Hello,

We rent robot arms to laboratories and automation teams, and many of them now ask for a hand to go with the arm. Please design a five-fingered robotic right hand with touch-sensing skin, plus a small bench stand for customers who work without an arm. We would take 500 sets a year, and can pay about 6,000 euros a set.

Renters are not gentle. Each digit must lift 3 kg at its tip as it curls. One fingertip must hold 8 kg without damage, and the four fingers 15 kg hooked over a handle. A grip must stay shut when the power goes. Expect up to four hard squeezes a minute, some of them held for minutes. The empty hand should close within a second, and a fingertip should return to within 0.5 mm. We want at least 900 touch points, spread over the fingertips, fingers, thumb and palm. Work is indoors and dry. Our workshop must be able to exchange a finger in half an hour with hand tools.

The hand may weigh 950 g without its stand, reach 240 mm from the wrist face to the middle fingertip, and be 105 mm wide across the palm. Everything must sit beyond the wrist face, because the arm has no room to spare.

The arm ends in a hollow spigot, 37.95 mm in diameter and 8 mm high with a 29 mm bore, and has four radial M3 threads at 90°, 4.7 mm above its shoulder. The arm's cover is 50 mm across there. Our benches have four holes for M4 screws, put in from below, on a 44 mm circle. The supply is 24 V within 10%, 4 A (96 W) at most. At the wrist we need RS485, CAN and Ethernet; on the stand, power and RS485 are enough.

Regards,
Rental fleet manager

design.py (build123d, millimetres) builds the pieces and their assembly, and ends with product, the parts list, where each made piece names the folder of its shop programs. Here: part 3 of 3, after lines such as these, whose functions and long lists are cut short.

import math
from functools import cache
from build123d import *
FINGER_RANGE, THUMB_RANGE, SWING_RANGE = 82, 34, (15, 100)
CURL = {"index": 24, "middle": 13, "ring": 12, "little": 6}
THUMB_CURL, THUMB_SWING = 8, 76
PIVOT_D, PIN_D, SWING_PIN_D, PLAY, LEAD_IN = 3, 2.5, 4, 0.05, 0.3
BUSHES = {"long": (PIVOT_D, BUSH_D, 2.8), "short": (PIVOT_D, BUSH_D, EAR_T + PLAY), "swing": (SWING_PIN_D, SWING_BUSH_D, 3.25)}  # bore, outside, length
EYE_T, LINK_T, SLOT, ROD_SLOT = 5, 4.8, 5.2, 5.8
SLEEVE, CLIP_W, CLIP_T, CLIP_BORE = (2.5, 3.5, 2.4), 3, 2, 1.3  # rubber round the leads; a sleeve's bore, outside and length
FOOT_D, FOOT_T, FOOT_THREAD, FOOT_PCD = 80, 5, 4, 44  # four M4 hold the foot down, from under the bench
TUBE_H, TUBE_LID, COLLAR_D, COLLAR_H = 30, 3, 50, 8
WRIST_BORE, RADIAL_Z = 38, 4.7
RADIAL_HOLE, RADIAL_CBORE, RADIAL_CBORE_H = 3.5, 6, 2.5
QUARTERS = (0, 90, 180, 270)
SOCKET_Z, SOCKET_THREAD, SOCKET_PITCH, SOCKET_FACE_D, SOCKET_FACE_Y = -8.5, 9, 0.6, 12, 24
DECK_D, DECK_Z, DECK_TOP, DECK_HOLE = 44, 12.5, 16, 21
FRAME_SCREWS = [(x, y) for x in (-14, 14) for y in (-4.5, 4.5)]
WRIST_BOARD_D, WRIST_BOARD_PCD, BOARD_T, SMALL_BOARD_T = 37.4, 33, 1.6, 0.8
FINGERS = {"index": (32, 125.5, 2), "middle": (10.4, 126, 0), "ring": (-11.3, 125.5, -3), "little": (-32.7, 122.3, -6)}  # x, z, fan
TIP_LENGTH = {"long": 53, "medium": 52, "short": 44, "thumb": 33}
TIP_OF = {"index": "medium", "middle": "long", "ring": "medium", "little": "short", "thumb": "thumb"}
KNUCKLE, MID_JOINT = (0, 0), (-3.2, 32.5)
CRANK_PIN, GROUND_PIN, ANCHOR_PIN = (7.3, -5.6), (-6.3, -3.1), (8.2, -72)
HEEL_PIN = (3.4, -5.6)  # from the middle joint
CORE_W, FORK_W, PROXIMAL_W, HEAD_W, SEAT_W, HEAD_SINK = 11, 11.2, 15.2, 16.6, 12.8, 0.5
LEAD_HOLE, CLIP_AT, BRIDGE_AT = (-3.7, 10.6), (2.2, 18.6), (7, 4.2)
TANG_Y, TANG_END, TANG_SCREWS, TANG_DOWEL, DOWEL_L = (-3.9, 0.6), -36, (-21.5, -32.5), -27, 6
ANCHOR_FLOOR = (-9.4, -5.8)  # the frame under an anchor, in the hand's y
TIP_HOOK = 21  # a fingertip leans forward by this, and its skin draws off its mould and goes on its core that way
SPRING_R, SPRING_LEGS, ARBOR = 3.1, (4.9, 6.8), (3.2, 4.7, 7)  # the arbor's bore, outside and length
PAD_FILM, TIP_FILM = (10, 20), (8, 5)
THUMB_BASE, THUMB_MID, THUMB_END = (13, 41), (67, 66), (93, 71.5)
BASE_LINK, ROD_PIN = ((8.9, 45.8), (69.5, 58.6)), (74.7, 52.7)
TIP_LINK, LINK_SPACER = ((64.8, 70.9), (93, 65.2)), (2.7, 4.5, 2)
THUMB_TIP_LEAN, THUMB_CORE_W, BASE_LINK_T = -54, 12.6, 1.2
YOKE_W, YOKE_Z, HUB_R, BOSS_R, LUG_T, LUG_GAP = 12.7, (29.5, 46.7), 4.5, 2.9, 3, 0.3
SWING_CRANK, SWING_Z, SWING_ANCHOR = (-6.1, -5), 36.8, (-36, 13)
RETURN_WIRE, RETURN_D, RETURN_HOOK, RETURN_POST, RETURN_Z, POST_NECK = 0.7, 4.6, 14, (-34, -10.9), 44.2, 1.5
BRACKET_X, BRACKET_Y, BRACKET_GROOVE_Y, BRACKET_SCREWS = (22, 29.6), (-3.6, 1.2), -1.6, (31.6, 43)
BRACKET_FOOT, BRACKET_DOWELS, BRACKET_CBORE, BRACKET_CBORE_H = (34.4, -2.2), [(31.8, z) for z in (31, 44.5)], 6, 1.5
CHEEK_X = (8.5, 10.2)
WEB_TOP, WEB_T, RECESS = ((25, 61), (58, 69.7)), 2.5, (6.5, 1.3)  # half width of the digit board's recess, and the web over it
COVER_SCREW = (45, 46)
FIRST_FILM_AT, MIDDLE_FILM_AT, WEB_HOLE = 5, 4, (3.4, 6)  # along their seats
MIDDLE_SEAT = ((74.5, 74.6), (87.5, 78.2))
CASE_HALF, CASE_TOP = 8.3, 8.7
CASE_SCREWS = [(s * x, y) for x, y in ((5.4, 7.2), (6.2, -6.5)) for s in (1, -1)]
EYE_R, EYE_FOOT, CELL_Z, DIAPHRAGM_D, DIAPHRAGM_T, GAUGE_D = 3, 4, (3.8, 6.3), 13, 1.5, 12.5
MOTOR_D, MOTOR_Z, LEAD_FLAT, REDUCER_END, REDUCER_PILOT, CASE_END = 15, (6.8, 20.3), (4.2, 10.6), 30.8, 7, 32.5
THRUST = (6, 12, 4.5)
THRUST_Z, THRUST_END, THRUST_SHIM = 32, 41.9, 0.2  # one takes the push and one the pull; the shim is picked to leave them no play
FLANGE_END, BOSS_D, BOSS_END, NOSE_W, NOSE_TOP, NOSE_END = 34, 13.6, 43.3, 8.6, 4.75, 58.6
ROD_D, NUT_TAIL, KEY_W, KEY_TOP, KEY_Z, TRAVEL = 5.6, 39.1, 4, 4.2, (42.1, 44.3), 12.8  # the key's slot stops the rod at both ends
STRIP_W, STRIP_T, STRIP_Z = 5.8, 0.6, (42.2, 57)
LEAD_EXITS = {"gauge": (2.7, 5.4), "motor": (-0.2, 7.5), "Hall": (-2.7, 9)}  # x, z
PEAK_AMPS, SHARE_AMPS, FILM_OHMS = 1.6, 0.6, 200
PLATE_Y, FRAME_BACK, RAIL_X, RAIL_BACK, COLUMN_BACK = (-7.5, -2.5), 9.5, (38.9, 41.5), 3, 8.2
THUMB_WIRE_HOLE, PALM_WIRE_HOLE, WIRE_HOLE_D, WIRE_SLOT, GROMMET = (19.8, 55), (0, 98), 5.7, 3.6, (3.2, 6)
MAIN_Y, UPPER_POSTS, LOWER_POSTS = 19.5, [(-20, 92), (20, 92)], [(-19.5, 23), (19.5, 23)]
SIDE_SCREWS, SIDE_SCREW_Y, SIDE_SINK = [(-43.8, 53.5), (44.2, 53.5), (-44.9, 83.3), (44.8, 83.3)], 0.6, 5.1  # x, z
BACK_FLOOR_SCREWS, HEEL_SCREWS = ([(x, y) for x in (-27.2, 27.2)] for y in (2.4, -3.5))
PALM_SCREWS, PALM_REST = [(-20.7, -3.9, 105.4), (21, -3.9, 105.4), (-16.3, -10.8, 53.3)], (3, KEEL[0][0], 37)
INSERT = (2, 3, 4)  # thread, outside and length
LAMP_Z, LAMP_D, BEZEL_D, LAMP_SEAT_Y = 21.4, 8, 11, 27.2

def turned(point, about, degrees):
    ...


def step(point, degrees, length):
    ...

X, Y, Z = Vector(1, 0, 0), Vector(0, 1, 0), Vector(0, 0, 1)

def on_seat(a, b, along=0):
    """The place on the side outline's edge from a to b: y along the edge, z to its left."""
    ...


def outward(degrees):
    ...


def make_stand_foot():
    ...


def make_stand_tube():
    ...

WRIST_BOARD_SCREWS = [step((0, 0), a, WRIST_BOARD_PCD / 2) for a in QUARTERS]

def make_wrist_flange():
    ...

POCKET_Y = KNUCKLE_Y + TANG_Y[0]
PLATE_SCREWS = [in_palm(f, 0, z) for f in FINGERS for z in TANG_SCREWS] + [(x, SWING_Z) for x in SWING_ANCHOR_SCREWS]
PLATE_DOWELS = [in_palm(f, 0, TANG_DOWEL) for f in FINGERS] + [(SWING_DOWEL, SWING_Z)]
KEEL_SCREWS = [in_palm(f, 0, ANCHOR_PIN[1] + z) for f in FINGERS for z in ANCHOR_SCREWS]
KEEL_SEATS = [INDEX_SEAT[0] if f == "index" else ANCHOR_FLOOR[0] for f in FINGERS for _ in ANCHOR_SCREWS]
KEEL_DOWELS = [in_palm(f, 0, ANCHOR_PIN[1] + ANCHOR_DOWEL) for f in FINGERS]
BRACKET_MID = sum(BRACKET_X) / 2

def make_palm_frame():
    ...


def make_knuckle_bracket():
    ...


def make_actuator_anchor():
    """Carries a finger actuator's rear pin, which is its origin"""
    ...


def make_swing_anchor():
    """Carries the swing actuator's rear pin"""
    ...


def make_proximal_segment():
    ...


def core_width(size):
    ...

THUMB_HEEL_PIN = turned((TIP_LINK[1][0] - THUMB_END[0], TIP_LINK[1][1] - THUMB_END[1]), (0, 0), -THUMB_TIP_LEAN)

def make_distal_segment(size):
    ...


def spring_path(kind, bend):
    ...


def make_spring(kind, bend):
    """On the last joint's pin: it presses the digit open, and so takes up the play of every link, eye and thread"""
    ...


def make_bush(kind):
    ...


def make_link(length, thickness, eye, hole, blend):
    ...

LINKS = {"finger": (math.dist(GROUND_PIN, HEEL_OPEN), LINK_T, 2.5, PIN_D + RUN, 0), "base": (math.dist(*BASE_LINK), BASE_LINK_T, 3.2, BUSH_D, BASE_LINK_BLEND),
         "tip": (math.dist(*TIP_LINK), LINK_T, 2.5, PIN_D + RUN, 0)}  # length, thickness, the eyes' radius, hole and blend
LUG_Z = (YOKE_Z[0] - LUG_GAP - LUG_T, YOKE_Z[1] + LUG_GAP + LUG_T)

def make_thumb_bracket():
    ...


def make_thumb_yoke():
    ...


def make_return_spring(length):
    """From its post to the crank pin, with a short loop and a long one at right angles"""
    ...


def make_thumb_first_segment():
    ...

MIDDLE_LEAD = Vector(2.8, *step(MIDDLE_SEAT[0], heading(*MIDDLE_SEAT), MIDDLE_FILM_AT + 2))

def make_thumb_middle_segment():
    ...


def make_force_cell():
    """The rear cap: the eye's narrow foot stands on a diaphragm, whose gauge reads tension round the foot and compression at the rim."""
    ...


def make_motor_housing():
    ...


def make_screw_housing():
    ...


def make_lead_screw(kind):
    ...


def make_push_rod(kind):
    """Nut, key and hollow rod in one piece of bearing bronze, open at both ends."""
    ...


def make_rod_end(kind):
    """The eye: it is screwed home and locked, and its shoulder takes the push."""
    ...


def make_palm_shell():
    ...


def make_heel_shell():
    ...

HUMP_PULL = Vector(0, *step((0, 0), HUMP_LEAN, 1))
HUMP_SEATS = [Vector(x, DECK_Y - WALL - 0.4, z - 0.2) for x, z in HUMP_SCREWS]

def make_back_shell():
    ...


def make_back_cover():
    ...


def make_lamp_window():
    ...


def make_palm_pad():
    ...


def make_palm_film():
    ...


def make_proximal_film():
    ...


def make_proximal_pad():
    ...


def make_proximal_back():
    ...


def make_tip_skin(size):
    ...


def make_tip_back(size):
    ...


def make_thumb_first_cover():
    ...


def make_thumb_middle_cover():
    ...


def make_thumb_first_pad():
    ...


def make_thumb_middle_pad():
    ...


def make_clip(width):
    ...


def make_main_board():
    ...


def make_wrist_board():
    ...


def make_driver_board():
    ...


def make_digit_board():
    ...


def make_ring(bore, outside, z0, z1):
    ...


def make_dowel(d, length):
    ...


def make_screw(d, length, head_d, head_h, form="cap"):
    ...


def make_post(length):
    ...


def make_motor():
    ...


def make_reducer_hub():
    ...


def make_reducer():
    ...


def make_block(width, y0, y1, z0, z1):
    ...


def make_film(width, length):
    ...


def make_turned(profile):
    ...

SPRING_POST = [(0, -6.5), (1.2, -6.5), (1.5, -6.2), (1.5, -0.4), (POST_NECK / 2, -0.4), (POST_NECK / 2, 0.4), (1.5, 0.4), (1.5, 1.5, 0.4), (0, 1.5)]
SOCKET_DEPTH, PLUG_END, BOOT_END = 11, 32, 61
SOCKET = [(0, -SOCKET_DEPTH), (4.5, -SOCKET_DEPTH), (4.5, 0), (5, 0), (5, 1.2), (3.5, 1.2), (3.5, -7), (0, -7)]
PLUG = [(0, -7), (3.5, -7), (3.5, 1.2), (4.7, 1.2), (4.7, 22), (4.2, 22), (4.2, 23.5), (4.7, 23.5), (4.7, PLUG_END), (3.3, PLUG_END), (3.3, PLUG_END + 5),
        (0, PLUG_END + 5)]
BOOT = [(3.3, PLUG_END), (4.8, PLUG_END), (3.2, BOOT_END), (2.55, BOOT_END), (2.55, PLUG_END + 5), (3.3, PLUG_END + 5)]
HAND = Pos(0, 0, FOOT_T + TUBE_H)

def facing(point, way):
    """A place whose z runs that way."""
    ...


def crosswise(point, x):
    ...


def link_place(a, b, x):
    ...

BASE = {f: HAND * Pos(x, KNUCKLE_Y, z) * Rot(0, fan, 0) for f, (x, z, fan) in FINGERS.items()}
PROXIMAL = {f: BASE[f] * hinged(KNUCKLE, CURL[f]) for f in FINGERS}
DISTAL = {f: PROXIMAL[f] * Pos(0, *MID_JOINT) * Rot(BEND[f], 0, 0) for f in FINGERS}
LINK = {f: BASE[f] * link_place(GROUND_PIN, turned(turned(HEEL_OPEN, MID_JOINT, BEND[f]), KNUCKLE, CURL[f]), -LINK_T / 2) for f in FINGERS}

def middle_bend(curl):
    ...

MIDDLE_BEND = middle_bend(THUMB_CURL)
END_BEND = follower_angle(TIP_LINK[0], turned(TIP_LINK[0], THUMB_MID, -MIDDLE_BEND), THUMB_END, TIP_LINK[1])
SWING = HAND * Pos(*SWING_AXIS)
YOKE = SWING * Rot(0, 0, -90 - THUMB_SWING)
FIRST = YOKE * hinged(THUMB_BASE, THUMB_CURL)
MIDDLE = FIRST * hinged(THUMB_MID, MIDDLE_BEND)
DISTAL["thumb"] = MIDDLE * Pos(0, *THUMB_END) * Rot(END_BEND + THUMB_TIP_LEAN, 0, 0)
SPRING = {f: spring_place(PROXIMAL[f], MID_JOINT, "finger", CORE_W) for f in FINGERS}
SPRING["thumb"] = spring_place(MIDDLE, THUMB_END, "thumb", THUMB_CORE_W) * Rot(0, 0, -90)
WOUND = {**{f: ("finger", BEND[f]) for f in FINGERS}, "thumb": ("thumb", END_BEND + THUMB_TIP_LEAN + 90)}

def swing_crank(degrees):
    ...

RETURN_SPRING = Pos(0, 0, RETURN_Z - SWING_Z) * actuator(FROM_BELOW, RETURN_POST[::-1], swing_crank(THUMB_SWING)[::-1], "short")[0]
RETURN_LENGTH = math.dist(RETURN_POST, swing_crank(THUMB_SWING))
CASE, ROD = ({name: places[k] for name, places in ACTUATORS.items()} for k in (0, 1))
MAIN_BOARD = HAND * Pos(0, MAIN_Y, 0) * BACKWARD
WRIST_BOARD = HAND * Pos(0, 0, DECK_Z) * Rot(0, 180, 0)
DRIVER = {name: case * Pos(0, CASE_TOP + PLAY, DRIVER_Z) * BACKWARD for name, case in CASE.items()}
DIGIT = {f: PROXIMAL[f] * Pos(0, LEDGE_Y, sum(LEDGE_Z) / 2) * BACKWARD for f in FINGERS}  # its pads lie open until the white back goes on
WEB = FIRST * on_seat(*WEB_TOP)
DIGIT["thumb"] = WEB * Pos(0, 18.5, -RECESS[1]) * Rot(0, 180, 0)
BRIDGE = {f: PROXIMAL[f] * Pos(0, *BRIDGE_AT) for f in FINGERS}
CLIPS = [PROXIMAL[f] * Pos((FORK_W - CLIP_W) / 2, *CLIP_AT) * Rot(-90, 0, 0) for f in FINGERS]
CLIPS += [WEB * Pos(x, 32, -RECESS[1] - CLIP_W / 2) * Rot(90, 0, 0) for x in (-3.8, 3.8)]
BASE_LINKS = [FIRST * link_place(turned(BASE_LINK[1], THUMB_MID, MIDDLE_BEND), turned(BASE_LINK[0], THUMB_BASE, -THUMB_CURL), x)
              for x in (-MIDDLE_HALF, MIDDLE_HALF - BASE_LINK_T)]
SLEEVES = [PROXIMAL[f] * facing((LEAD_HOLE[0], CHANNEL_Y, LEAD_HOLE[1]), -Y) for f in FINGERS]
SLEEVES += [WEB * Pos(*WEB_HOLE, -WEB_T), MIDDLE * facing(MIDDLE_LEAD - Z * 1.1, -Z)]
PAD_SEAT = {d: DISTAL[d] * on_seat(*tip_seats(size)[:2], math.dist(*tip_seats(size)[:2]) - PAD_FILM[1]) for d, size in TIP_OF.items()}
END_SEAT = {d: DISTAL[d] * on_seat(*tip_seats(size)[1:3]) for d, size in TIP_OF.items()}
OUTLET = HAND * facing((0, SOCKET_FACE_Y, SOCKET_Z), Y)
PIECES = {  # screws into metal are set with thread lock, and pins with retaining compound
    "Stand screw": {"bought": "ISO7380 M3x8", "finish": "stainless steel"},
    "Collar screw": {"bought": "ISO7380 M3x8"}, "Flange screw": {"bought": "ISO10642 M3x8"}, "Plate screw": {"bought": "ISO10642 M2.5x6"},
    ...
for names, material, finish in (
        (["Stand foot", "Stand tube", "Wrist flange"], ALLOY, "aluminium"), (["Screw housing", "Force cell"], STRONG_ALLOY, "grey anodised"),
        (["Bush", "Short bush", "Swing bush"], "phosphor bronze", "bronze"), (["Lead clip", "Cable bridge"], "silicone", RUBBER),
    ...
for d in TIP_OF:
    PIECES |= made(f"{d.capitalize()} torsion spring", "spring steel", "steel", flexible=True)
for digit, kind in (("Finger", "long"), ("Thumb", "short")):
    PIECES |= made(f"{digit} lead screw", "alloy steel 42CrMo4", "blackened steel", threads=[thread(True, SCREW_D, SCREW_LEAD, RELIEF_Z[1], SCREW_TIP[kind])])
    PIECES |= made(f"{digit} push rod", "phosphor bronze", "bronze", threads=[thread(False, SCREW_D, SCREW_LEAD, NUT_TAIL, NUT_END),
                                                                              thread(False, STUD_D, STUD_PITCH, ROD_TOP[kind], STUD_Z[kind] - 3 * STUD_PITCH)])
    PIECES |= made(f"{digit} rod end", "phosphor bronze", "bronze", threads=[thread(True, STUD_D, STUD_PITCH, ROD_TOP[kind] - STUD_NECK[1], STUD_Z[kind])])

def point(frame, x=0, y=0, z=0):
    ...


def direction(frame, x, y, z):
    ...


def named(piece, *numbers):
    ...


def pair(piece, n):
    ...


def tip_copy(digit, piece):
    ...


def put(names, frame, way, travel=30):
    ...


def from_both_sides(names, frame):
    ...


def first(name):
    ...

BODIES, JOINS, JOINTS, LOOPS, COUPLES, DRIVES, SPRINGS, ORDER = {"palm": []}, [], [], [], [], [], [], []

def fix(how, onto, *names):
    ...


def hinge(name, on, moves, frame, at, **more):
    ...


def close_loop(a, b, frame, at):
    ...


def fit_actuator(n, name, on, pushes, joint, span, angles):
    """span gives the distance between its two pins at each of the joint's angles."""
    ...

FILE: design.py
def fit_tip(n, digit, carrier):
    """A distal segment with its bushes, link, spring, films, skin and back; carrier is the body that it turns on."""
    core, skin, back = (tip_copy(digit, piece) for piece in ("distal segment", "tip skin", "tip back"))
    frame, films, bushes = DISTAL[digit], [f"Pad sensor film-{n}", f"Small sensor film-{n}"], pair("Short bush", n)
    link, pin, *spacers = ("Thumb tip link-1", "Thumb heel pin-1", *pair("Link spacer", 1)) if digit == "thumb" else (f"Finger link-{n}", f"Link pin-{n + 4}")
    spring, arbor, (leg, _, other_leg) = f"{digit.capitalize()} torsion spring-1", f"Spring arbor-{n}", spring_path(*WOUND[digit])
    BODIES[f"{digit} distal"] = [core, skin, back, *films, *bushes, pin, *spacers]
    BODIES[carrier] += [spring, arbor]
    SPRINGS.append({"copy": spring, "from": [carrier, point(SPRING[digit], *leg @ 0)], "to": [f"{digit} distal", point(SPRING[digit], *other_leg @ 1)]})
    fix("press", core, *bushes, pin)
    fix("glue", core, skin, back, *films)
    build = [first(core), *from_both_sides(bushes, frame), put(films, frame, (0, -1, 1)),
             {"group": f"{digit} spring", "steps": [first(spring), put(arbor, frame, X)]}, put(f"@{digit} spring", frame, -Y),
             *(put(piece, frame, -Z) for piece in (link, *spacers)), put(pin, frame, X)]
    return build, [put(skin, frame, Z if digit == "thumb" else (0, *step((0, 0), 90 + TIP_HOOK, 1)), 60), put(back, frame, Y)]


for n, f in enumerate(FINGERS, 1):
    bracket, anchor, segment = f"Knuckle bracket-{n}", f"Actuator anchor-{n}", f"Proximal segment-{n}"
    bonded = [f"{piece}-{n}" for piece in ("Proximal sensor film", "Digit board", "Proximal pad", "Proximal back")]
    rubbers = [f"{piece}-{n}" for piece in ("Lead sleeve", "Lead clip", "Cable bridge")]
    BODIES[f"{f} proximal"] = [segment, *bonded, *rubbers, *pair("Joint pin", n), f"Crank pin-{n}"]
    BODIES[f"{f} link"] = [f"Finger link-{n}"]
    fix("press", bracket, *pair("Bush", n), f"Link pin-{n}", f"Thrust dowel-{n + 4}")
    fix("press", segment, *pair("Joint pin", n), f"Crank pin-{n}")
    fix("press", anchor, f"Anchor pin-{n}", f"Thrust dowel-{n}")
    fix("glue", segment, *bonded, *rubbers)  # backs, boards and films lie on transfer tape, and peel off for a change
    build, dress = fit_tip(n, f, f"{f} proximal")
    hinge(f"{f} knuckle", "palm", f"{f} proximal", BASE[f], KNUCKLE, range=[-CURL[f], FINGER_RANGE - CURL[f]])
    hinge(f"{f} middle joint", f"{f} proximal", f"{f} distal", PROXIMAL[f], MID_JOINT)
    hinge(f"{f} link pivot", "palm", f"{f} link", BASE[f], GROUND_PIN)
    close_loop(f"{f} link", f"{f} distal", DISTAL[f], HEEL_PIN)
    fit_actuator(n, f, "palm", f"{f} proximal", f"{f} knuckle", lambda a: math.dist(ANCHOR_PIN, turned(CRANK_PIN, KNUCKLE, a)), (0, FINGER_RANGE))
    hooked = {"turn": {"at": point(BASE[f]), "axis": direction(BASE[f], *X), "angle": FINGER_RANGE - CURL[f]}}  # the lugs swing in over the bracket's head
    ORDER.append({"group": f"{f} finger", "steps": [
        *build,
        {"group": f"{f} bracket", "steps": [first(bracket), *from_both_sides(pair("Bush", n), BASE[f]), put(f"Thrust dowel-{n + 4}", HAND, -Y)]},
        {"group": f"{f} anchor", "steps": [first(anchor), put(f"Thrust dowel-{n}", HAND, -Y)]}, put(f"@{f} bracket", BASE[f], -Z),
        put(f"Link pin-{n}", BASE[f], X), put(segment, BASE[f], (0, -1, 0.15), 60) | hooked, put(pair("Joint pin", n), BASE[f], X),
        put(f"@{f} actuator", CASE[f], Y), put(f"Crank pin-{n}", BASE[f], X), put(f"@{f} anchor", BASE[f], -Z), put(f"Anchor pin-{n}", BASE[f], X),
        put(rubbers, PROXIMAL[f], Y), *(put(piece, PROXIMAL[f], way) for piece, way in zip(bonded, (-Y, Y, -Y, Y))), *dress]})

yoke_pins = ["Swing pin-1", "Thumb base pin-1", "Base link pin-1", "Swing crank pin-1"]
first_pins = [*named("Short bush", 11, 12, 13, 14), "Tip link pin-1"]
middle_pins = ["Thumb middle pin-1", "Base link pin-2", "Joint pin-9", "Rod pin-1"]
under_the_web = ["Digit board-5", "Lead sleeve-5", *named("Lead clip", 5, 6)]
first_skin = ["Thumb first pad-1", "Thumb first sensor film-1", *under_the_web]
middle_skin = ["Thumb middle cover-1", "Thumb middle pad-1", "Thumb middle sensor film-1", "Lead sleeve-6"]
BODIES |= {"thumb yoke": ["Thumb yoke-1", *yoke_pins],
           "thumb first": ["Thumb first segment-1", "Thumb first cover-1", *pair("Thumb cover screw", 1), *first_pins, *first_skin],
           "thumb middle": ["Thumb middle segment-1", *middle_pins, *middle_skin],
           "thumb tip link": ["Thumb tip link-1"]}
fix("press", "Thumb yoke-1", *yoke_pins)
fix("press", "Thumb first segment-1", *first_pins)
fix("press", "Thumb middle segment-1", *middle_pins)
fix("press", "Thumb bracket-1", *pair("Swing bush", 1), *named("Thrust dowel", 10, 11))
fix("press", "Palm frame-1", *pair("Cable grommet", 1), "Spring post-1")
fix("press", "Swing anchor-1", "Anchor pin-5", "Thrust dowel-9")
fix("glue", "Thumb first segment-1", *first_skin)
fix("glue", "Thumb middle segment-1", *middle_skin)
fix("glue", "Palm shell-1", "Palm sensor film-1", "Palm pad-1")  # the pad is bonded right out to its edges; its pegs place it
fix("press", "Palm shell-1", *named("Palm shell insert", 1, 2, 3))
fix("glue", "Back shell-1", "Lamp window-1")
build, dress = fit_tip(5, "thumb", "thumb middle")
JOINTS.append({"name": "thumb swing", "type": "hinge", "on": "palm", "moves": "thumb yoke", "at": point(SWING, 0, 0, THUMB_BASE[1]), "axis": [0, 0, -1],
               "range": [end - THUMB_SWING for end in SWING_RANGE]})
hinge("thumb base", "thumb yoke", "thumb first", YOKE, THUMB_BASE, range=[-THUMB_CURL, THUMB_RANGE - THUMB_CURL])
hinge("thumb middle joint", "thumb first", "thumb middle", FIRST, THUMB_MID)
hinge("thumb end joint", "thumb middle", "thumb distal", MIDDLE, THUMB_END)
for n, place in enumerate(("outer", "inner"), 1):
    BODIES[f"thumb {place} link"] = [f"Thumb base link-{n}", *pair("Bush", n + 4)]
    fix("press", f"Thumb base link-{n}", *pair("Bush", n + 4))
    ORDER.append({"group": f"thumb {place} link", "steps": [first(f"Thumb base link-{n}"), put(pair("Bush", n + 4), YOKE, -X)]})
    hinge(f"thumb {place} link pivot", "thumb yoke", f"thumb {place} link", YOKE, BASE_LINK[0])
    close_loop(f"thumb {place} link", "thumb middle", MIDDLE, BASE_LINK[1])
hinge("thumb tip link pivot", "thumb first", "thumb tip link", FIRST, TIP_LINK[0])
close_loop("thumb tip link", "thumb distal", DISTAL["thumb"], THUMB_HEEL_PIN)
fit_actuator(5, "swing", "palm", "thumb yoke", "thumb swing", lambda a: math.dist(SWING_ANCHOR, swing_crank(a)), SWING_RANGE)
fit_actuator(6, "thumb", "thumb yoke", "thumb middle", "thumb base", lambda a: math.dist(THUMB_BASE, turned(ROD_PIN, THUMB_MID, middle_bend(a))), (0, THUMB_RANGE))
SPRINGS.append({"copy": "Return spring-1", "from": ["palm", point(RETURN_SPRING)], "to": ["thumb yoke", point(RETURN_SPRING, 0, 0, RETURN_LENGTH)]})

ORDER += [
    {"group": "thumb", "steps": [  # all its pins are pressed on the bench, before the covers go on; its board is soldered before the actuator goes in
        *build, put("Thumb middle segment-1", MIDDLE, (0, -1, 0.16), 60), put("Joint pin-9", MIDDLE, X), put("Lead sleeve-6", MIDDLE, Z),
        put("Thumb middle sensor film-1", MIDDLE, Z), put("Base link pin-2", MIDDLE, X), *from_both_sides(["@thumb outer link", "@thumb inner link"], YOKE),
        {"group": "thumb first", "steps": [first("Thumb first segment-1"), *from_both_sides(first_pins[:4], FIRST), put("Thumb first sensor film-1", WEB, Z),
                                           put(under_the_web, WEB, -Z)]},
        put("@thumb first", FIRST, (0, 0.5, 1), 50), put(["Tip link pin-1", "Thumb middle pin-1"], YOKE, X),
        put("@thumb actuator", CASE["thumb"], -Y), put("Rod pin-1", MIDDLE, X),
        put("Thumb yoke-1", YOKE, (0, -1, -1)), put(["Thumb base pin-1", "Base link pin-1"], YOKE, X),
        {"group": "thumb bracket", "steps": [first("Thumb bracket-1"), put("Swing bush-1", HAND, -Z), put("Swing bush-2", HAND, Z),
                                             put(named("Thrust dowel", 10, 11), HAND, Y)]},
        put("@thumb bracket", HAND, Y), put("Swing pin-1", HAND, Z),
        put("Thumb first cover-1", FIRST, -Z, 50), put("Thumb middle cover-1", MIDDLE, (0, 1, -0.15), 60), *dress,
        *from_both_sides(pair("Thumb cover screw", 1), FIRST), put("Thumb first pad-1", WEB, Z), put("Thumb middle pad-1", MIDDLE, Z)]},
    {"group": "back", "steps": [first("Back shell-1"), put("Lamp window-1", HAND, Y), put("Back cover-1", HAND, Y),
                                put(named("Back cover screw", 1, 2, 3, 4), HAND, -HUMP_PULL)]},
    {"group": "tactile palm", "steps": [first("Palm shell-1"), put(named("Palm shell insert", 1, 2, 3), HAND, Y), put("Palm sensor film-1", HAND, -Y),
                                        put("Palm pad-1", HAND, -Y)]},
    {"group": "hand", "steps": [
        first("Palm frame-1"), put(pair("Cable grommet", 1), HAND, Y), put("Wrist flange-1", HAND, -Z), put(named("Flange screw", 1, 2, 3, 4), HAND, -Z),
        {"group": "wrist board", "steps": [first("Wrist board-1")]},  # its harness is soldered on the bench
        put("@wrist board", HAND, -Z), put(named("Wrist board screw", 1, 2, 3, 4), HAND, -Z),
        put("@thumb", HAND, -Y), put(pair("Bracket screw", 1), HAND, Y),
        {"put": ["@swing actuator"], "path": [[14.5 * v for v in direction(CASE["swing"], *-Z)], [0, 50, 0]]},
        put("Swing anchor-1", HAND, -X), put("Thrust dowel-9", HAND, -Y), put(pair("Plate screw", 5), HAND, -Y), put("Anchor pin-5", HAND, Z, 90),
        put("Return spring-1", RETURN_SPRING, -Z, 80), put("Swing crank pin-1", HAND, -Z, 50), put("Spring post-1", HAND, -Y, 12),
        *(s for n, f in enumerate(FINGERS, 1) for s in (put(f"@{f} finger", HAND, Y, 60), put(pair("Plate screw", n) + pair("Anchor screw", n), HAND, -Y, 10))),
        put([*pair("Long standoff", 1), *pair("Short standoff", 1)], HAND, Y), put("Main board-1", HAND, Y), put(named("Main board screw", 1, 2, 3, 4), HAND, Y),
        put("Heel shell-1", HAND, -Y, 130), put(pair("Heel screw", 2), HAND, -Z),
        {"put": ["@tactile palm"], "path": [[0, -5, 0], [4.5, -17, 9], [0, 0, 18], [-110, 0, 0]]},  # over the thumb's root
        put([*pair("Palm shell screw", 1), "Long palm shell screw-1"], HAND, Y, 40),
        put("@back", HAND, Y, 50), *from_both_sides(named("Side screw", 1, 2, 3, 4), HAND), put(pair("Heel screw", 1), HAND, -Z)]},
    first("Stand foot-1"), put("Stand tube-1", HAND, Z), put("Socket-1", HAND, Y), put("@hand", HAND, Z),
    *(put([f"Stand screw-{n}", f"Collar screw-{n}"], HAND, outward(a)) for n, a in enumerate(QUARTERS, 1)),
    put(["Plug-1", "Plug boot-1"], HAND, Y),
]


def posture(seconds, swing, thumb, *curls):
    move = {f"{f} knuckle": curl - CURL[f] for f, curl in zip(FINGERS, curls)}
    return {"move": {**move, "thumb swing": swing - THUMB_SWING, "thumb base": thumb - THUMB_CURL}, "seconds": seconds}

SHOW = [posture(1, 15, 0, 0, 0, 0, 0),
        posture(1, 15, 6, 82, 82, 82, 82),
        posture(0.9, 60, 0, 5, 5, 5, 5),
        posture(0.9, 85, 17, 43, 10, 6, 3),
        posture(0.7, 100, 0, 0, 0, 0, 0),
        posture(0.7, 100, 34, 0, 0, 0, 0),
        posture(0.6, 95, 4, 10, 10, 30, 30),
        posture(0.8, 95, 15, 44, 44, 80, 80),
        posture(0.8, THUMB_SWING, THUMB_CURL, *CURL.values())]

# 24 V, 4 A peak: from the host through the stand's cable and the wrist board to the main board's 5 A fuse; the host's stop button cuts it.
# 24 V, 1.6 A each at most: main board, through a resettable fuse (holds 1.1 A, trips at 2.2 A) and two contacts and wires a pole, to each of the six
# driver boards, whose three-phase bridges feed the motors. The screws lock, so there are no brakes.
# The processor deals out 3.7 A, beside 0.25 A for the rest. Each driver reads its feed on a shunt and chops to stay within its share: 0.6 A from
# reset, with which all six press at once with 500 N (short of 3 kg at a finger); 0.85 A gives four fingers their rated 600 N; 1.6 A gives two axes full duty at peak force.
# 3.3 V, 2 A: the main board's step-down converter; through a 0.2 A resettable fuse each to the five digit boards (60 mA with their films) and the palm's film.
# 3.3 V, 80 mA: each driver's own regulator, to its position strip and strain gauge; the bridge's 30 mA regulator feeds the Hall sensors.
ACTUATOR_NETS, DIGIT_NETS, FILM_NETS = ["VIN", "VIN", "GND", "GND", "ORDER", "REPLY"], ["+3V3", "GND", "DOWN", "UP"], ["+3V3", "GND", "SDA", "SCL"]
MOTOR_NETS, HALL_NETS = ["U", "V", "W"], ["GND", "AVDD", "HALL_U", "HALL_V", "HALL_W"]
GAUGE_NETS, STRIP_NETS = ["SIG-", "SIG+", "+3V3", "GND"], ["+3V3", "POSITION", "GND"]
WRIST_NETS = ["VIN", "VIN", "GND", "GND", "RS485_A", "RS485_B", "CAN_H", "CAN_L", "ETH_TXN", "ETH_TXP", "ETH_RXN", "ETH_RXP", "ETH_TX_TAP", "ETH_RX_TAP"]
SOCKET_ROWS = (59.2, 99.8)  # along the main board's lower and upper edge
SOCKETS = {"index drive": ("J2", 27.8, 0), "middle drive": ("J3", 4, 0), "ring drive": ("J4", -8, 0), "little drive": ("J5", -27.8, 0),
           "swing drive": ("J6", -17.9, 0), "thumb": ("J7", 15.9, 0), "index skin": ("J8", 25, 1), "middle skin": ("J9", 16.5, 1),
           "ring skin": ("J10", -16.5, 1), "little skin": ("J11", -25, 1), "palm skin": ("J12", 0, 1)}  # reference, x, row


def socket_nets(name):
    nets = {"thumb": ACTUATOR_NETS + DIGIT_NETS, "palm skin": FILM_NETS}.get(name, DIGIT_NETS if "skin" in name else ACTUATOR_NETS)
    return [{"VIN": f"+24V_{SOCKETS[name][0]}", "+3V3": f"+3V3_{SOCKETS[name][0]}"}.get(net, net) for net in nets]


def fused(name, wires):
    """The wires into one of the main board's sockets, whose supply pins lie behind their fuses."""
    return [[net if net == far else f"{net}>{far}", *rest] for (net, *rest), far in zip(wires, socket_nets(name))]


def socket(name, **more):
    return {"board": "Main board-1", "ref": SOCKETS[name][0], "keyed": "24 V and 3.3 V plugs differ in their number of pins, and like plugs share one bus", **more}


def pads(board, ref, frame, out):
    return {"board": board, "ref": ref, "out": direction(frame, *out)}


def lead(on, frame, at, out):
    return {"on": on, "by": "lead", "at": point(frame, *at), "out": direction(frame, *out), "row": direction(frame, *X), "pitch": 0.6}


def led(frame, *places):
    return [point(frame, *p) for p in places]


def cores(nets, size, a="a", b="b", offset=0, amps=0.05):
    colours = {"VIN": "red", "GND": "black", "U": "red", "V": "black", "W": "blue", "+3V3": "orange"}
    return [[net, f"{a}.{k}", f"{b}.{k + offset}", f"{size} {colours.get(net, ('yellow', 'white')[k % 2])}", amps if colours.get(net) in ("red", "black", "blue") else 0.05]
            for k, net in enumerate(nets, 1)]


def black(wires):
    """Leads that show at the joints."""
    return [[net, a, b, kind.rpartition(" ")[0] + " black", amps] for net, a, b, kind, amps in wires]


HARNESSES = []


def harness(name, after, a, length, way, b, wires, cover=None, **holds):
    run = {"via": ["a", length, *way, "b"], **({"cover": cover} if cover else {})}
    HARNESSES.append({"name": name[0].upper() + name[1:], "after": after, "ends": {"a": a, "b": b}, "holds": holds, "runs": [run], "wires": wires})


def held(by, place):
    return {"by": by, "at": point(place), "along": direction(place, *Z)}


def bonded_to(on, place):
    return {**held("glue", place), "on": on}


def clipped(n):
    return held(f"Lead clip-{n}", CLIPS[n - 1])


FINE, SIGNAL, POWER = "AWG36 silicone", "AWG32 silicone", "AWG30 silicone"


def actuator_cores(end):
    return cores(ACTUATOR_NETS, POWER, end, amps=PEAK_AMPS / 2)[:4] + cores(ACTUATOR_NETS, SIGNAL, end)[4:]


for n, (name, case) in enumerate(CASE.items(), 1):
    driver = f"Driver board-{n}"
    onto_pads = (0, 0.25, -1)
    for what, ref, length, wires in (("motor", "J3", 9, cores(MOTOR_NETS, "AWG28 PTFE", amps=PEAK_AMPS)), ("Hall", "J5", 11, cores(HALL_NETS, FINE))):
        x, z = LEAD_EXITS[what]
        harness(f"{name} {what} leads", driver, lead(f"Motor-{n}", case, (x, LEAD_FLAT[0], z), Y), length, led(case, (x, 10, 9)),
                pads(driver, ref, case, onto_pads), wires)
    x, z = LEAD_EXITS["gauge"]
    harness(f"{name} gauge leads", driver, lead(f"Strain gauge-{n}", case, (x, 4.4, z), (0, 1, 1)), 11, led(case, (x, 10.2, 9.6)),
            pads(driver, "J2", case, onto_pads), cores(GAUGE_NETS, FINE))
    harness(f"{name} position leads", driver, lead(f"Position strip-{n}", case, (0, NOSE_TOP + STRIP_T, STRIP_Z[0] + 9), (0, 1, -1)), 11,
            led(case, (0, 9.6, 46)), pads(driver, "J4", case, (0, 0.3, 1)), cores(STRIP_NETS, FINE))
    if name != "thumb":  # a pigtail, soldered on the bench and plugged in once the main board is there
        x = SOCKETS[f"{name} drive"][1] + 5 * (name == "middle")
        loop = [38, *led(HAND, (-32, 22.5, 42), (-22, 22.5, 49))] if name == "swing" else [28, point(HAND, x, 19.5, 47)]
        harness(f"{name} actuator cable", driver, pads(driver, "J1", case, (0.2, 0.2, -1)), 10.2, ["bond", *loop], socket(f"{name} drive", after="Main board-1"),
                fused(f"{name} drive", actuator_cores("a")), bond=bonded_to(f"Force cell-{n}", case * Pos(5.4, CASE_TOP + 1.4, 5)))

for n, (f, hand, length) in enumerate(zip(FINGERS, (-1, 1, -1, 1), (52, 54, 53, 45)), 1):
    board, near, x = f"Digit board-{n}", PROXIMAL[f], SOCKETS[f"{f} skin"][1]
    harness(f"{f} tip film lead", board, lead(f"Pad sensor film-{n}", PAD_SEAT[f], (0, 1, 0), (0, -1, -0.7)), length,
            [*led(DISTAL[f], (0, -0.4, 12), (0, -3.6, 2.6)), *led(near, (0.8, -6.2, 29), (4, -4.5, 22)), "clip", 7], pads(board, "J2", near, (0, 0.2, -1)),
            black(cores(FILM_NETS, FINE)), clip=clipped(n))
    harness(f"{f} proximal film lead", board, lead(f"Proximal sensor film-{n}", near, (LEAD_HOLE[0], -11.9, LEAD_HOLE[1]), Y), 25,
            led(near, (-4, -3, 12), (-4, 5.5, 19.3)), pads(board, "J3", near, (0, 0.2, -1)), black(cores(FILM_NETS, FINE)))
    harness(f"{f} skin cable", board, pads(board, "J1", near, (0, 0.2, -1)), 5.2,
            ["bridge", 55 if f == "index" else 50, *led(BASE[f], (0, 2.6, -4.5), (hand * 2.5, 2, -10), (hand * 7, 4, -14)), *led(HAND, (x, 12, 108.5), (x, 19.5, 110.5))],
            socket(f"{f} skin", after="Main board-1"), fused(f"{f} skin", black(cores(DIGIT_NETS, SIGNAL))), bridge=held(f"Cable bridge-{n}", BRIDGE[f]))

harness("thumb tip film lead", "Thumb middle pin-1", lead("Pad sensor film-5", PAD_SEAT["thumb"], (0, 1, 0), (0, -1, -0.8)), 50,
        [*led(MIDDLE, (0, 92.5, 76.2), (0, 88.2, 73), (-3.6, 82, 70.5)), *led(FIRST, (-3.6, 67, 62.8)), "clip", 6.5],
        pads("Digit board-5", "J3", WEB, (0, 1, -0.2)), black(cores(FILM_NETS, FINE)), clip=clipped(5))
harness("thumb middle film lead", "Thumb middle pin-1", lead("Thumb middle sensor film-1", MIDDLE, MIDDLE_LEAD, -Z), 34,
        [*led(MIDDLE, (3.6, 78, 69)), *led(FIRST, (3.6, 67, 62.8)), "clip", 6.5], pads("Digit board-5", "J2", WEB, (0, 1, -0.2)),
        black(cores(FILM_NETS, FINE)), clip=clipped(6))
harness("thumb first film lead", "Digit board-5", lead("Thumb first sensor film-1", WEB, (*WEB_HOLE, 0), -Z), 9, led(WEB, (3.6, 8, -4)),
        pads("Digit board-5", "J4", WEB, (0, -1, -0.6)), black(cores(FILM_NETS, FINE)))
harness("palm film lead", "@tactile palm", lead("Palm sensor film-1", HAND, (PALM_WIRE_HOLE[0], -11.1, PALM_WIRE_HOLE[1]), Y), 45,
        led(HAND, (0, 0, PALM_WIRE_HOLE[1]), (0, 14, 107), (0, 19.5, 110)), socket("palm skin", fitted_in_place=True), fused("palm skin", cores(FILM_NETS, SIGNAL)))
# Twisted pairs, long enough to be plugged in before the main board goes on its posts; the slack is then drawn through the frame into the heel
harness("wrist", "Wrist board-1", pads("Wrist board-1", "J4", HAND, Z), 66, led(HAND, (-4, -7, 20.5), (-5.5, -15, 20.5), (0, -21, 20.5), (5.5, -15, 20.5), (4.5, -2, 21.5)),
        {"board": "Main board-1", "ref": "J1"}, cores(WRIST_NETS, "AWG26 silicone", amps=2)[:4] + cores(WRIST_NETS, "AWG28 silicone")[4:], cover="twisted")
HARNESSES += [
    {"name": "Thumb cable", "after": "Thumb middle pin-1",  # a sleeve guards it where it crosses the thumb's root
     "ends": {"drive": {**pads("Driver board-6", "J1", CASE["thumb"], (0, 0.6, 1)), "after": "Rod pin-1"}, "skin": pads("Digit board-5", "J1", WEB, (0, -1, -0.2)),
              "b": socket("thumb", fitted_in_place=True, after="Main board-1")},
     "holds": {"frame": {**held("Cable grommet-1", HAND * facing((THUMB_WIRE_HOLE[0], sum(PLATE_Y) / 2, THUMB_WIRE_HOLE[1]), Y)), "after": "Bracket screw-1"},
               "bond": bonded_to("Driver board-6", CASE["thumb"] * facing((3.8, CASE_TOP + 2.9, 19.4), (0, 0.3, 1))),
               "web": bonded_to("Thumb first segment-1", WEB * facing((0, 3, -RECESS[1] - 1.5), Y))},
     "runs": [["drive", 4, "bond", 17, *led(WEB, (-5, 6, -4.5), (-2.5, 8.5, -4)), "web"], ["skin", 8, "web"],
              {"via": ["web", 45, *led(YOKE, (0, 16, 57), (0, 5, 54)), "frame"], "cover": "sleeve"},
              ["frame", 33, *led(HAND, (19.5, 8, 52), (19, 18, 47.5)), "b"]],
     "wires": fused("thumb", black(actuator_cores("drive") + cores(DIGIT_NETS, SIGNAL, "skin", offset=len(ACTUATOR_NETS))))},
    {"name": "Stand", "after": "Socket-1",
     "ends": {"socket": {"on": "Socket-1", "by": "solder", "at": point(OUTLET, 0, 0, -SOCKET_DEPTH), "out": [0, -1, 0], "row": [1, 0, 0], "pitch": 1.8},
              "power": {"board": "Wrist board-1", "ref": "J1"}, "bus": {"board": "Wrist board-1", "ref": "J2"}},
     "holds": {"fork": {"at": point(HAND, 0, 5, SOCKET_Z - 3), "along": [0, -1, -1]}},
     "runs": [["socket", 8, "fork"], ["fork", 65, *led(HAND, (6, -6, -24), (12, 2, -22), (6, 6, -10)), "power"],
              {"via": ["fork", 60, *led(HAND, (-4, -3, -26), (-11, -8, -22), (-6, -8, -6)), "bus"], "cover": "twisted"}],
     "wires": [["VIN", "socket.1", "power.1", "AWG22 silicone red", 4], ["GND", "socket.2", "power.2", "AWG22 silicone black", 4],
               ["RS485_A", "socket.3", "bus.1", "AWG28 silicone white", 0.05], ["RS485_B", "socket.4", "bus.2", "AWG28 silicone yellow", 0.05]]},
    {"name": "Host cable",
     "ends": {"plug": {"on": "Socket-1", "drawn": "Plug-1", "by": "push-pull 4", "at": point(OUTLET, 0, 0, PLUG_END + 5), "out": [0, 1, 0]},
              "host": {"by": "open", "at": [0, 178, 3], "out": [0, -0.6, 0.8]}},
     "runs": [["plug", 137, [0, 90, 28], [0, 112, 35], [0, 135, 38], [0, 160, 25], "host"]],
     "cables": [{"kind": "4x0.34 screened cable black", "d": 5, "from": "plug", "to": "host",
                 "cores": [["VIN", "1", "1", "red", 4], ["GND", "2", "2", "black", 4], ["RS485_A", "3", "3", "white", 0.05], ["RS485_B", "4", "4", "yellow", 0.05]]}]},
]


if __name__ == "__main__":
    def copies(piece, places):
        return [place * piece for place in places]

    def each(frames, *places):
        return [frame * place for frame in frames for place in places or [Pos()]]

    def bush_pair(at, half):
        return [facing(Vector(0, *at) - way * half, way) for way in (X, -X)]

    cases, rods, bases, proximals = (list(d.values()) for d in (CASE, ROD, BASE, PROXIMAL))
    distals = [DISTAL[f] for f in FINGERS]
    tips = {size: [DISTAL[d] for d in TIP_OF if TIP_OF[d] == size] for size in TIP_LENGTH}
    long_bushes = each(bases, *bush_pair(KNUCKLE, CORE_W / 2 + PLAY))
    long_bushes += each(BASE_LINKS, *(Pos(x, 0, (BASE_LINK_T - BUSHES["long"][2]) / 2) for x in (0, LINKS["base"][0])))
    short_bushes = [DISTAL[d] * place for d, size in TIP_OF.items() for place in bush_pair((0, 0), core_width(size) / 2 + PLAY)]
    short_bushes += each([FIRST], *bush_pair(THUMB_BASE, CHEEK_X[1]), *bush_pair(THUMB_MID, CHEEK_X[1]))
    radial = [facing(way * (COLLAR_D / 2 - RADIAL_CBORE_H) + Z * RADIAL_Z, way) for way in map(outward, QUARTERS)]
    behind_the_palm = [HAND * facing((x, PLATE_Y[1], z), Y) for x, _, z in PALM_SCREWS]
    dowel_seats = ((ANCHOR_FLOOR[1], KEEL_DOWELS), (POCKET_Y, PLATE_DOWELS), (BRACKET_Y[1], BRACKET_DOWELS))
    dowels = [HAND * facing((x, y - DOWEL_L / 2, z), Y) for y, places in dowel_seats for x, z in places]
    thrusts = each(cases, Pos(0, 0, THRUST_Z), facing((0, 0, THRUST_END), -Z))

    assembly = Compound(children=[
        HAND * Pos(0, 0, -TUBE_H) * make_stand_foot(),  # Stand foot-1
        HAND * make_stand_tube(),  # Stand tube-1
        *copies(make_screw(3, 8, 5.7, 1.65, "round"), each([HAND * Pos(0, 0, -TUBE_H)], *radial)),  # Stand screw
        *copies(make_screw(3, 8, 5.7, 1.65, "round"), each([HAND], *radial)),  # Collar screw
        OUTLET * make_turned(SOCKET),  # Socket-1
        OUTLET * make_turned(PLUG),  # Plug-1
        OUTLET * make_turned(BOOT),  # Plug boot-1
        HAND * make_wrist_flange(),  # Wrist flange-1
        WRIST_BOARD * make_wrist_board(),  # Wrist board-1
        *copies(make_screw(1.6, 4, 3.2, 1.3, "round"), [WRIST_BOARD * Pos(*at, BOARD_T) for at in WRIST_BOARD_SCREWS]),  # Wrist board screw
        HAND * make_palm_frame(),  # Palm frame-1
        *copies(make_screw(3, 8, 6.72, 0, "sunk"), [HAND * facing((*at, DECK_Z + 0.09), -Z) for at in FRAME_SCREWS]),  # Flange screw
        *copies(make_screw(2.5, 6, 5.6, 0, "sunk"), [HAND * facing((x, PLATE_Y[0] + PLAY, z), -Y) for x, z in PLATE_SCREWS]),  # Plate screw
        *copies(make_screw(3, 8, 5.6, 0, "sunk"), [HAND * facing((x, y + PLAY, z), -Y) for (x, z), y in zip(KEEL_SCREWS, KEEL_SEATS)]),  # Anchor screw
        *copies(make_dowel(PIVOT_D, DOWEL_L), dowels),  # Thrust dowel
        *copies(make_ring(*GROMMET, *PLATE_Y), [HAND * facing((x, 0, z), Y) for x, z in (THUMB_WIRE_HOLE, PALM_WIRE_HOLE)]),  # Cable grommet
        MAIN_BOARD * make_main_board(),  # Main board-1
        *copies(make_post(MAIN_Y - PLATE_Y[1]), [HAND * facing((x, PLATE_Y[1], z), Y) for x, z in UPPER_POSTS]),  # Long standoff
        *copies(make_post(MAIN_Y - FRAME_BACK), [HAND * facing((x, FRAME_BACK, z), Y) for x, z in LOWER_POSTS]),  # Short standoff
        *copies(make_screw(2.5, 5, 4.7, 1.3, "round"), [HAND * facing((x, MAIN_Y + BOARD_T, z), Y) for x, z in UPPER_POSTS + LOWER_POSTS]),  # Main board screw
        HAND * make_heel_shell(),  # Heel shell-1
        HAND * make_palm_shell(),  # Palm shell-1
        *copies(make_ring(*INSERT[:2], -INSERT[2], 0), [HAND * facing(at, Y) for at in PALM_SCREWS]),  # Palm shell insert
        *copies(make_screw(2, 5, 3.8, 2), behind_the_palm[:2]),  # Palm shell screw
        behind_the_palm[2] * make_screw(2, 12, 3.8, 2),  # Long palm shell screw-1
        HAND * make_palm_film(),  # Palm sensor film-1
        HAND * make_palm_pad(),  # Palm pad-1
        HAND * make_back_shell(),  # Back shell-1
        *copies(make_screw(2, 6, 4.48, 0, "sunk"), [HAND * facing((x, SIDE_SCREW_Y, z), X * x) * Pos(0, 0, (4.48 - SIDE_SINK) / 2)
                                                    for x, z in SIDE_SCREWS]),  # Side screw
        *copies(make_screw(2, 4, 3.8, 0.6), [HAND * facing((*at, COLLAR_H + 0.07), -Z) for at in BACK_FLOOR_SCREWS + HEEL_SCREWS]),  # Heel screw
        HAND * make_back_cover(),  # Back cover-1
        *copies(make_screw(2.2, 6.5, 4.2, 1.83, "round"), [HAND * facing(seat, -HUMP_PULL) for seat in HUMP_SEATS]),  # Back cover screw
        HAND * facing((0, LAMP_SEAT_Y, LAMP_Z), Y) * make_lamp_window(),  # Lamp window-1

        *copies(make_force_cell(), cases),  # Force cell
        *copies(make_ring(0, GAUGE_D, 0, 0.1), each(cases, Pos(0, 0, CELL_Z[0] + DIAPHRAGM_T))),  # Strain gauge
        *copies(make_motor_housing(), cases),  # Motor housing
        *copies(make_motor(), cases),  # Motor
        *copies(make_reducer(), cases),  # Planetary reducer
        *copies(make_reducer_hub(), cases),  # Reducer output
        *copies(make_ring(THRUST[0] + 0.2, THRUST[1], 0, THRUST[2] / 2), thrusts),  # Thrust bearing seat ring
        *copies(make_ring(THRUST[0], THRUST[1] - 0.2, THRUST[2] / 2, THRUST[2]), thrusts),  # Thrust bearing shaft ring
        *copies(make_ring(THRUST[0], THRUST[1] - PLAY, THRUST_END, THRUST_END + THRUST_SHIM), cases),  # Thrust shim
        *copies(make_lead_screw("long"), cases[:4]),  # Finger lead screw
        *copies(make_lead_screw("short"), cases[4:]),  # Thumb lead screw
        *copies(make_screw_housing(), cases),  # Screw housing
        *copies(make_screw(1.6, 30, 3, 1.6), each(cases, *(Pos(*at, FLANGE_END) for at in CASE_SCREWS))),  # Tie screw
        *copies(make_push_rod("long"), rods[:4]),  # Finger push rod
        *copies(make_push_rod("short"), rods[4:]),  # Thumb push rod
        *copies(make_rod_end("long"), rods[:4]),  # Finger rod end
        *copies(make_rod_end("short"), rods[4:]),  # Thumb rod end
        *copies(make_block(3, KEY_TOP, NOSE_TOP - PLAY, KEY_Z[0] + 0.3, KEY_Z[1] - 0.3), rods),  # Position wiper
        *copies(make_block(STRIP_W, NOSE_TOP, NOSE_TOP + STRIP_T, *STRIP_Z), cases),  # Position strip
        *copies(make_driver_board(), DRIVER.values()),  # Driver board

        *copies(make_knuckle_bracket(), bases),  # Knuckle bracket
        *copies(make_actuator_anchor(), each(bases, Pos(0, *ANCHOR_PIN))),  # Actuator anchor
        *copies(make_proximal_segment(), proximals),  # Proximal segment
        *copies(make_proximal_film(), proximals),  # Proximal sensor film
        *copies(make_proximal_pad(), proximals),  # Proximal pad
        *copies(make_proximal_back(), proximals),  # Proximal back
        *copies(make_digit_board(), DIGIT.values()),  # Digit board
        *copies(make_link(*LINKS["finger"]), LINK.values()),  # Finger link
        SPRING["index"] * make_spring(*WOUND["index"]),  # Index torsion spring-1
        SPRING["middle"] * make_spring(*WOUND["middle"]),  # Middle torsion spring-1
        SPRING["ring"] * make_spring(*WOUND["ring"]),  # Ring torsion spring-1
        SPRING["little"] * make_spring(*WOUND["little"]),  # Little torsion spring-1
        SPRING["thumb"] * make_spring(*WOUND["thumb"]),  # Thumb torsion spring-1
        *copies(make_ring(*ARBOR[:2], 0, ARBOR[2]), each(DISTAL.values(), crosswise((0, 0), -ARBOR[2] / 2))),  # Spring arbor
        *copies(make_distal_segment("long"), tips["long"]),  # Long distal segment
        *copies(make_distal_segment("medium"), tips["medium"]),  # Medium distal segment
        *copies(make_distal_segment("short"), tips["short"]),  # Short distal segment

        *copies(make_distal_segment("thumb"), tips["thumb"]),  # Thumb distal segment
        *copies(make_tip_skin("long"), tips["long"]),  # Long tip skin
        *copies(make_tip_skin("medium"), tips["medium"]),  # Medium tip skin
        *copies(make_tip_skin("short"), tips["short"]),  # Short tip skin
        *copies(make_tip_skin("thumb"), tips["thumb"]),  # Thumb tip skin
        *copies(make_tip_back("long"), tips["long"]),  # Long tip back
        *copies(make_tip_back("medium"), tips["medium"]),  # Medium tip back
        *copies(make_tip_back("short"), tips["short"]),  # Short tip back
        *copies(make_tip_back("thumb"), tips["thumb"]),  # Thumb tip back
        *copies(make_film(*PAD_FILM), PAD_SEAT.values()),  # Pad sensor film
        *copies(make_film(*TIP_FILM), END_SEAT.values()),  # Small sensor film
        *copies(make_ring(SLEEVE[0], SLEEVE[1] - PLAY, 0, SLEEVE[2]), SLEEVES),  # Lead sleeve
        *copies(make_clip(CLIP_W), CLIPS),  # Lead clip
        *copies(make_clip(FORK_W), BRIDGE.values()),  # Cable bridge
        *copies(make_bush("long"), long_bushes),  # Bush
        *copies(make_bush("short"), short_bushes),  # Short bush
        *copies(make_dowel(PIVOT_D, 16), [*each(proximals, crosswise(KNUCKLE, -8), crosswise(MID_JOINT, -8)), MIDDLE * crosswise(THUMB_END, -8)]),  # Joint pin
        *copies(make_dowel(PIN_D, CORE_W), [*each(bases, crosswise(GROUND_PIN, -CORE_W / 2)), *each(distals, crosswise(HEEL_PIN, -CORE_W / 2))]),  # Link pin
        *copies(make_dowel(PIVOT_D, 14), each(proximals, crosswise(CRANK_PIN, -7))),  # Crank pin
        *copies(make_dowel(PIVOT_D, 10), [*each(bases, crosswise(ANCHOR_PIN, -5)), HAND * Pos(*SWING_ANCHOR, SWING_Z - 5)]),  # Anchor pin

        HAND * make_swing_anchor(),  # Swing anchor-1
        HAND * make_thumb_bracket(),  # Thumb bracket-1
        *copies(make_screw(3, 10, 5.5, 3), [HAND * facing((BRACKET_MID, COLUMN_BACK - BRACKET_CBORE_H, z), Y) for z in BRACKET_SCREWS]),  # Bracket screw
        SWING * Pos(0, 0, LUG_Z[0]) * make_dowel(SWING_PIN_D, 24),  # Swing pin-1
        *copies(make_bush("swing"), [SWING * facing((0, 0, z), way) for z, way in zip(LUG_Z, (Z, -Z))]),  # Swing bush
        YOKE * Pos(*SWING_CRANK, YOKE_Z[1] - 16) * make_dowel(PIN_D, 16),  # Swing crank pin-1
        RETURN_SPRING * make_return_spring(RETURN_LENGTH),  # Return spring-1
        HAND * facing((*RETURN_POST, RETURN_Z), -Y) * make_turned(SPRING_POST),  # Spring post-1
        YOKE * make_thumb_yoke(),  # Thumb yoke-1
        YOKE * crosswise(THUMB_BASE, -10) * make_dowel(PIVOT_D, 20),  # Thumb base pin-1
        *copies(make_dowel(PIVOT_D, 18), [YOKE * crosswise(BASE_LINK[0], -9), MIDDLE * crosswise(BASE_LINK[1], -9)]),  # Base link pin
        FIRST * make_thumb_first_segment(),  # Thumb first segment-1
        FIRST * crosswise(TIP_LINK[0], -10) * make_dowel(PIN_D, 20),  # Tip link pin-1
        FIRST * make_thumb_first_cover(),  # Thumb first cover-1
        *copies(make_screw(1.6, 2.5, 3.5, 0.5), [FIRST * facing(way * 11 + Vector(0, *COVER_SCREW), way) for way in (-X, X)]),  # Thumb cover screw
        WEB * Pos(0, FIRST_FILM_AT, 0) * make_film(*PAD_FILM),  # Thumb first sensor film-1
        FIRST * make_thumb_first_pad(),  # Thumb first pad-1
        *copies(make_link(*LINKS["base"]), BASE_LINKS),  # Thumb base link
        MIDDLE * crosswise(ROD_PIN, -7) * make_dowel(PIN_D, 14),  # Rod pin-1
        DISTAL["thumb"] * crosswise(THUMB_HEEL_PIN, -6) * make_dowel(PIN_D, 12),  # Thumb heel pin-1
        *copies(make_ring(*LINK_SPACER[:2], 0, LINK_SPACER[2]), each([DISTAL["thumb"]], *bush_pair(THUMB_HEEL_PIN, 4.5))),  # Link spacer
        MIDDLE * make_thumb_middle_segment(),  # Thumb middle segment-1
        MIDDLE * crosswise(THUMB_MID, -10) * make_dowel(PIVOT_D, 20),  # Thumb middle pin-1
        MIDDLE * on_seat(*MIDDLE_SEAT, MIDDLE_FILM_AT) * make_film(*TIP_FILM),  # Thumb middle sensor film-1
        MIDDLE * make_thumb_middle_cover(),  # Thumb middle cover-1
        MIDDLE * make_thumb_middle_pad(),  # Thumb middle pad-1
        MIDDLE * link_place(turned(TIP_LINK[0], THUMB_MID, -MIDDLE_BEND), turned(TIP_LINK[1], THUMB_END, END_BEND), -LINK_T / 2)
        * make_link(*LINKS["tip"]),  # Thumb tip link-1
    ])

    product = {
        "name": "Five-finger linkage robot hand with tactile skin",
        "yearly": 500,  # right hands of this type with skin
        "pieces": PIECES,
        "bodies": BODIES,
        "joins": JOINS,
        "joints": JOINTS,
        "loops": LOOPS,
        "couples": COUPLES,
        "springs": SPRINGS,
        "drives": DRIVES,
        "tools": [{"on": tip_copy(d, "tip skin"), "at": point(PAD_SEAT[d], 0, 12, 2), "payload_kg": 3} for d in TIP_OF],
        "harnesses": HARNESSES,
        "order": ORDER,
        "show": SHOW,
        "spec": {"grams": 790 + 170, "volts": 24, "watts": 96, "mates": [["Stand foot-1", f"PCD {FOOT_PCD}"]]},
    }
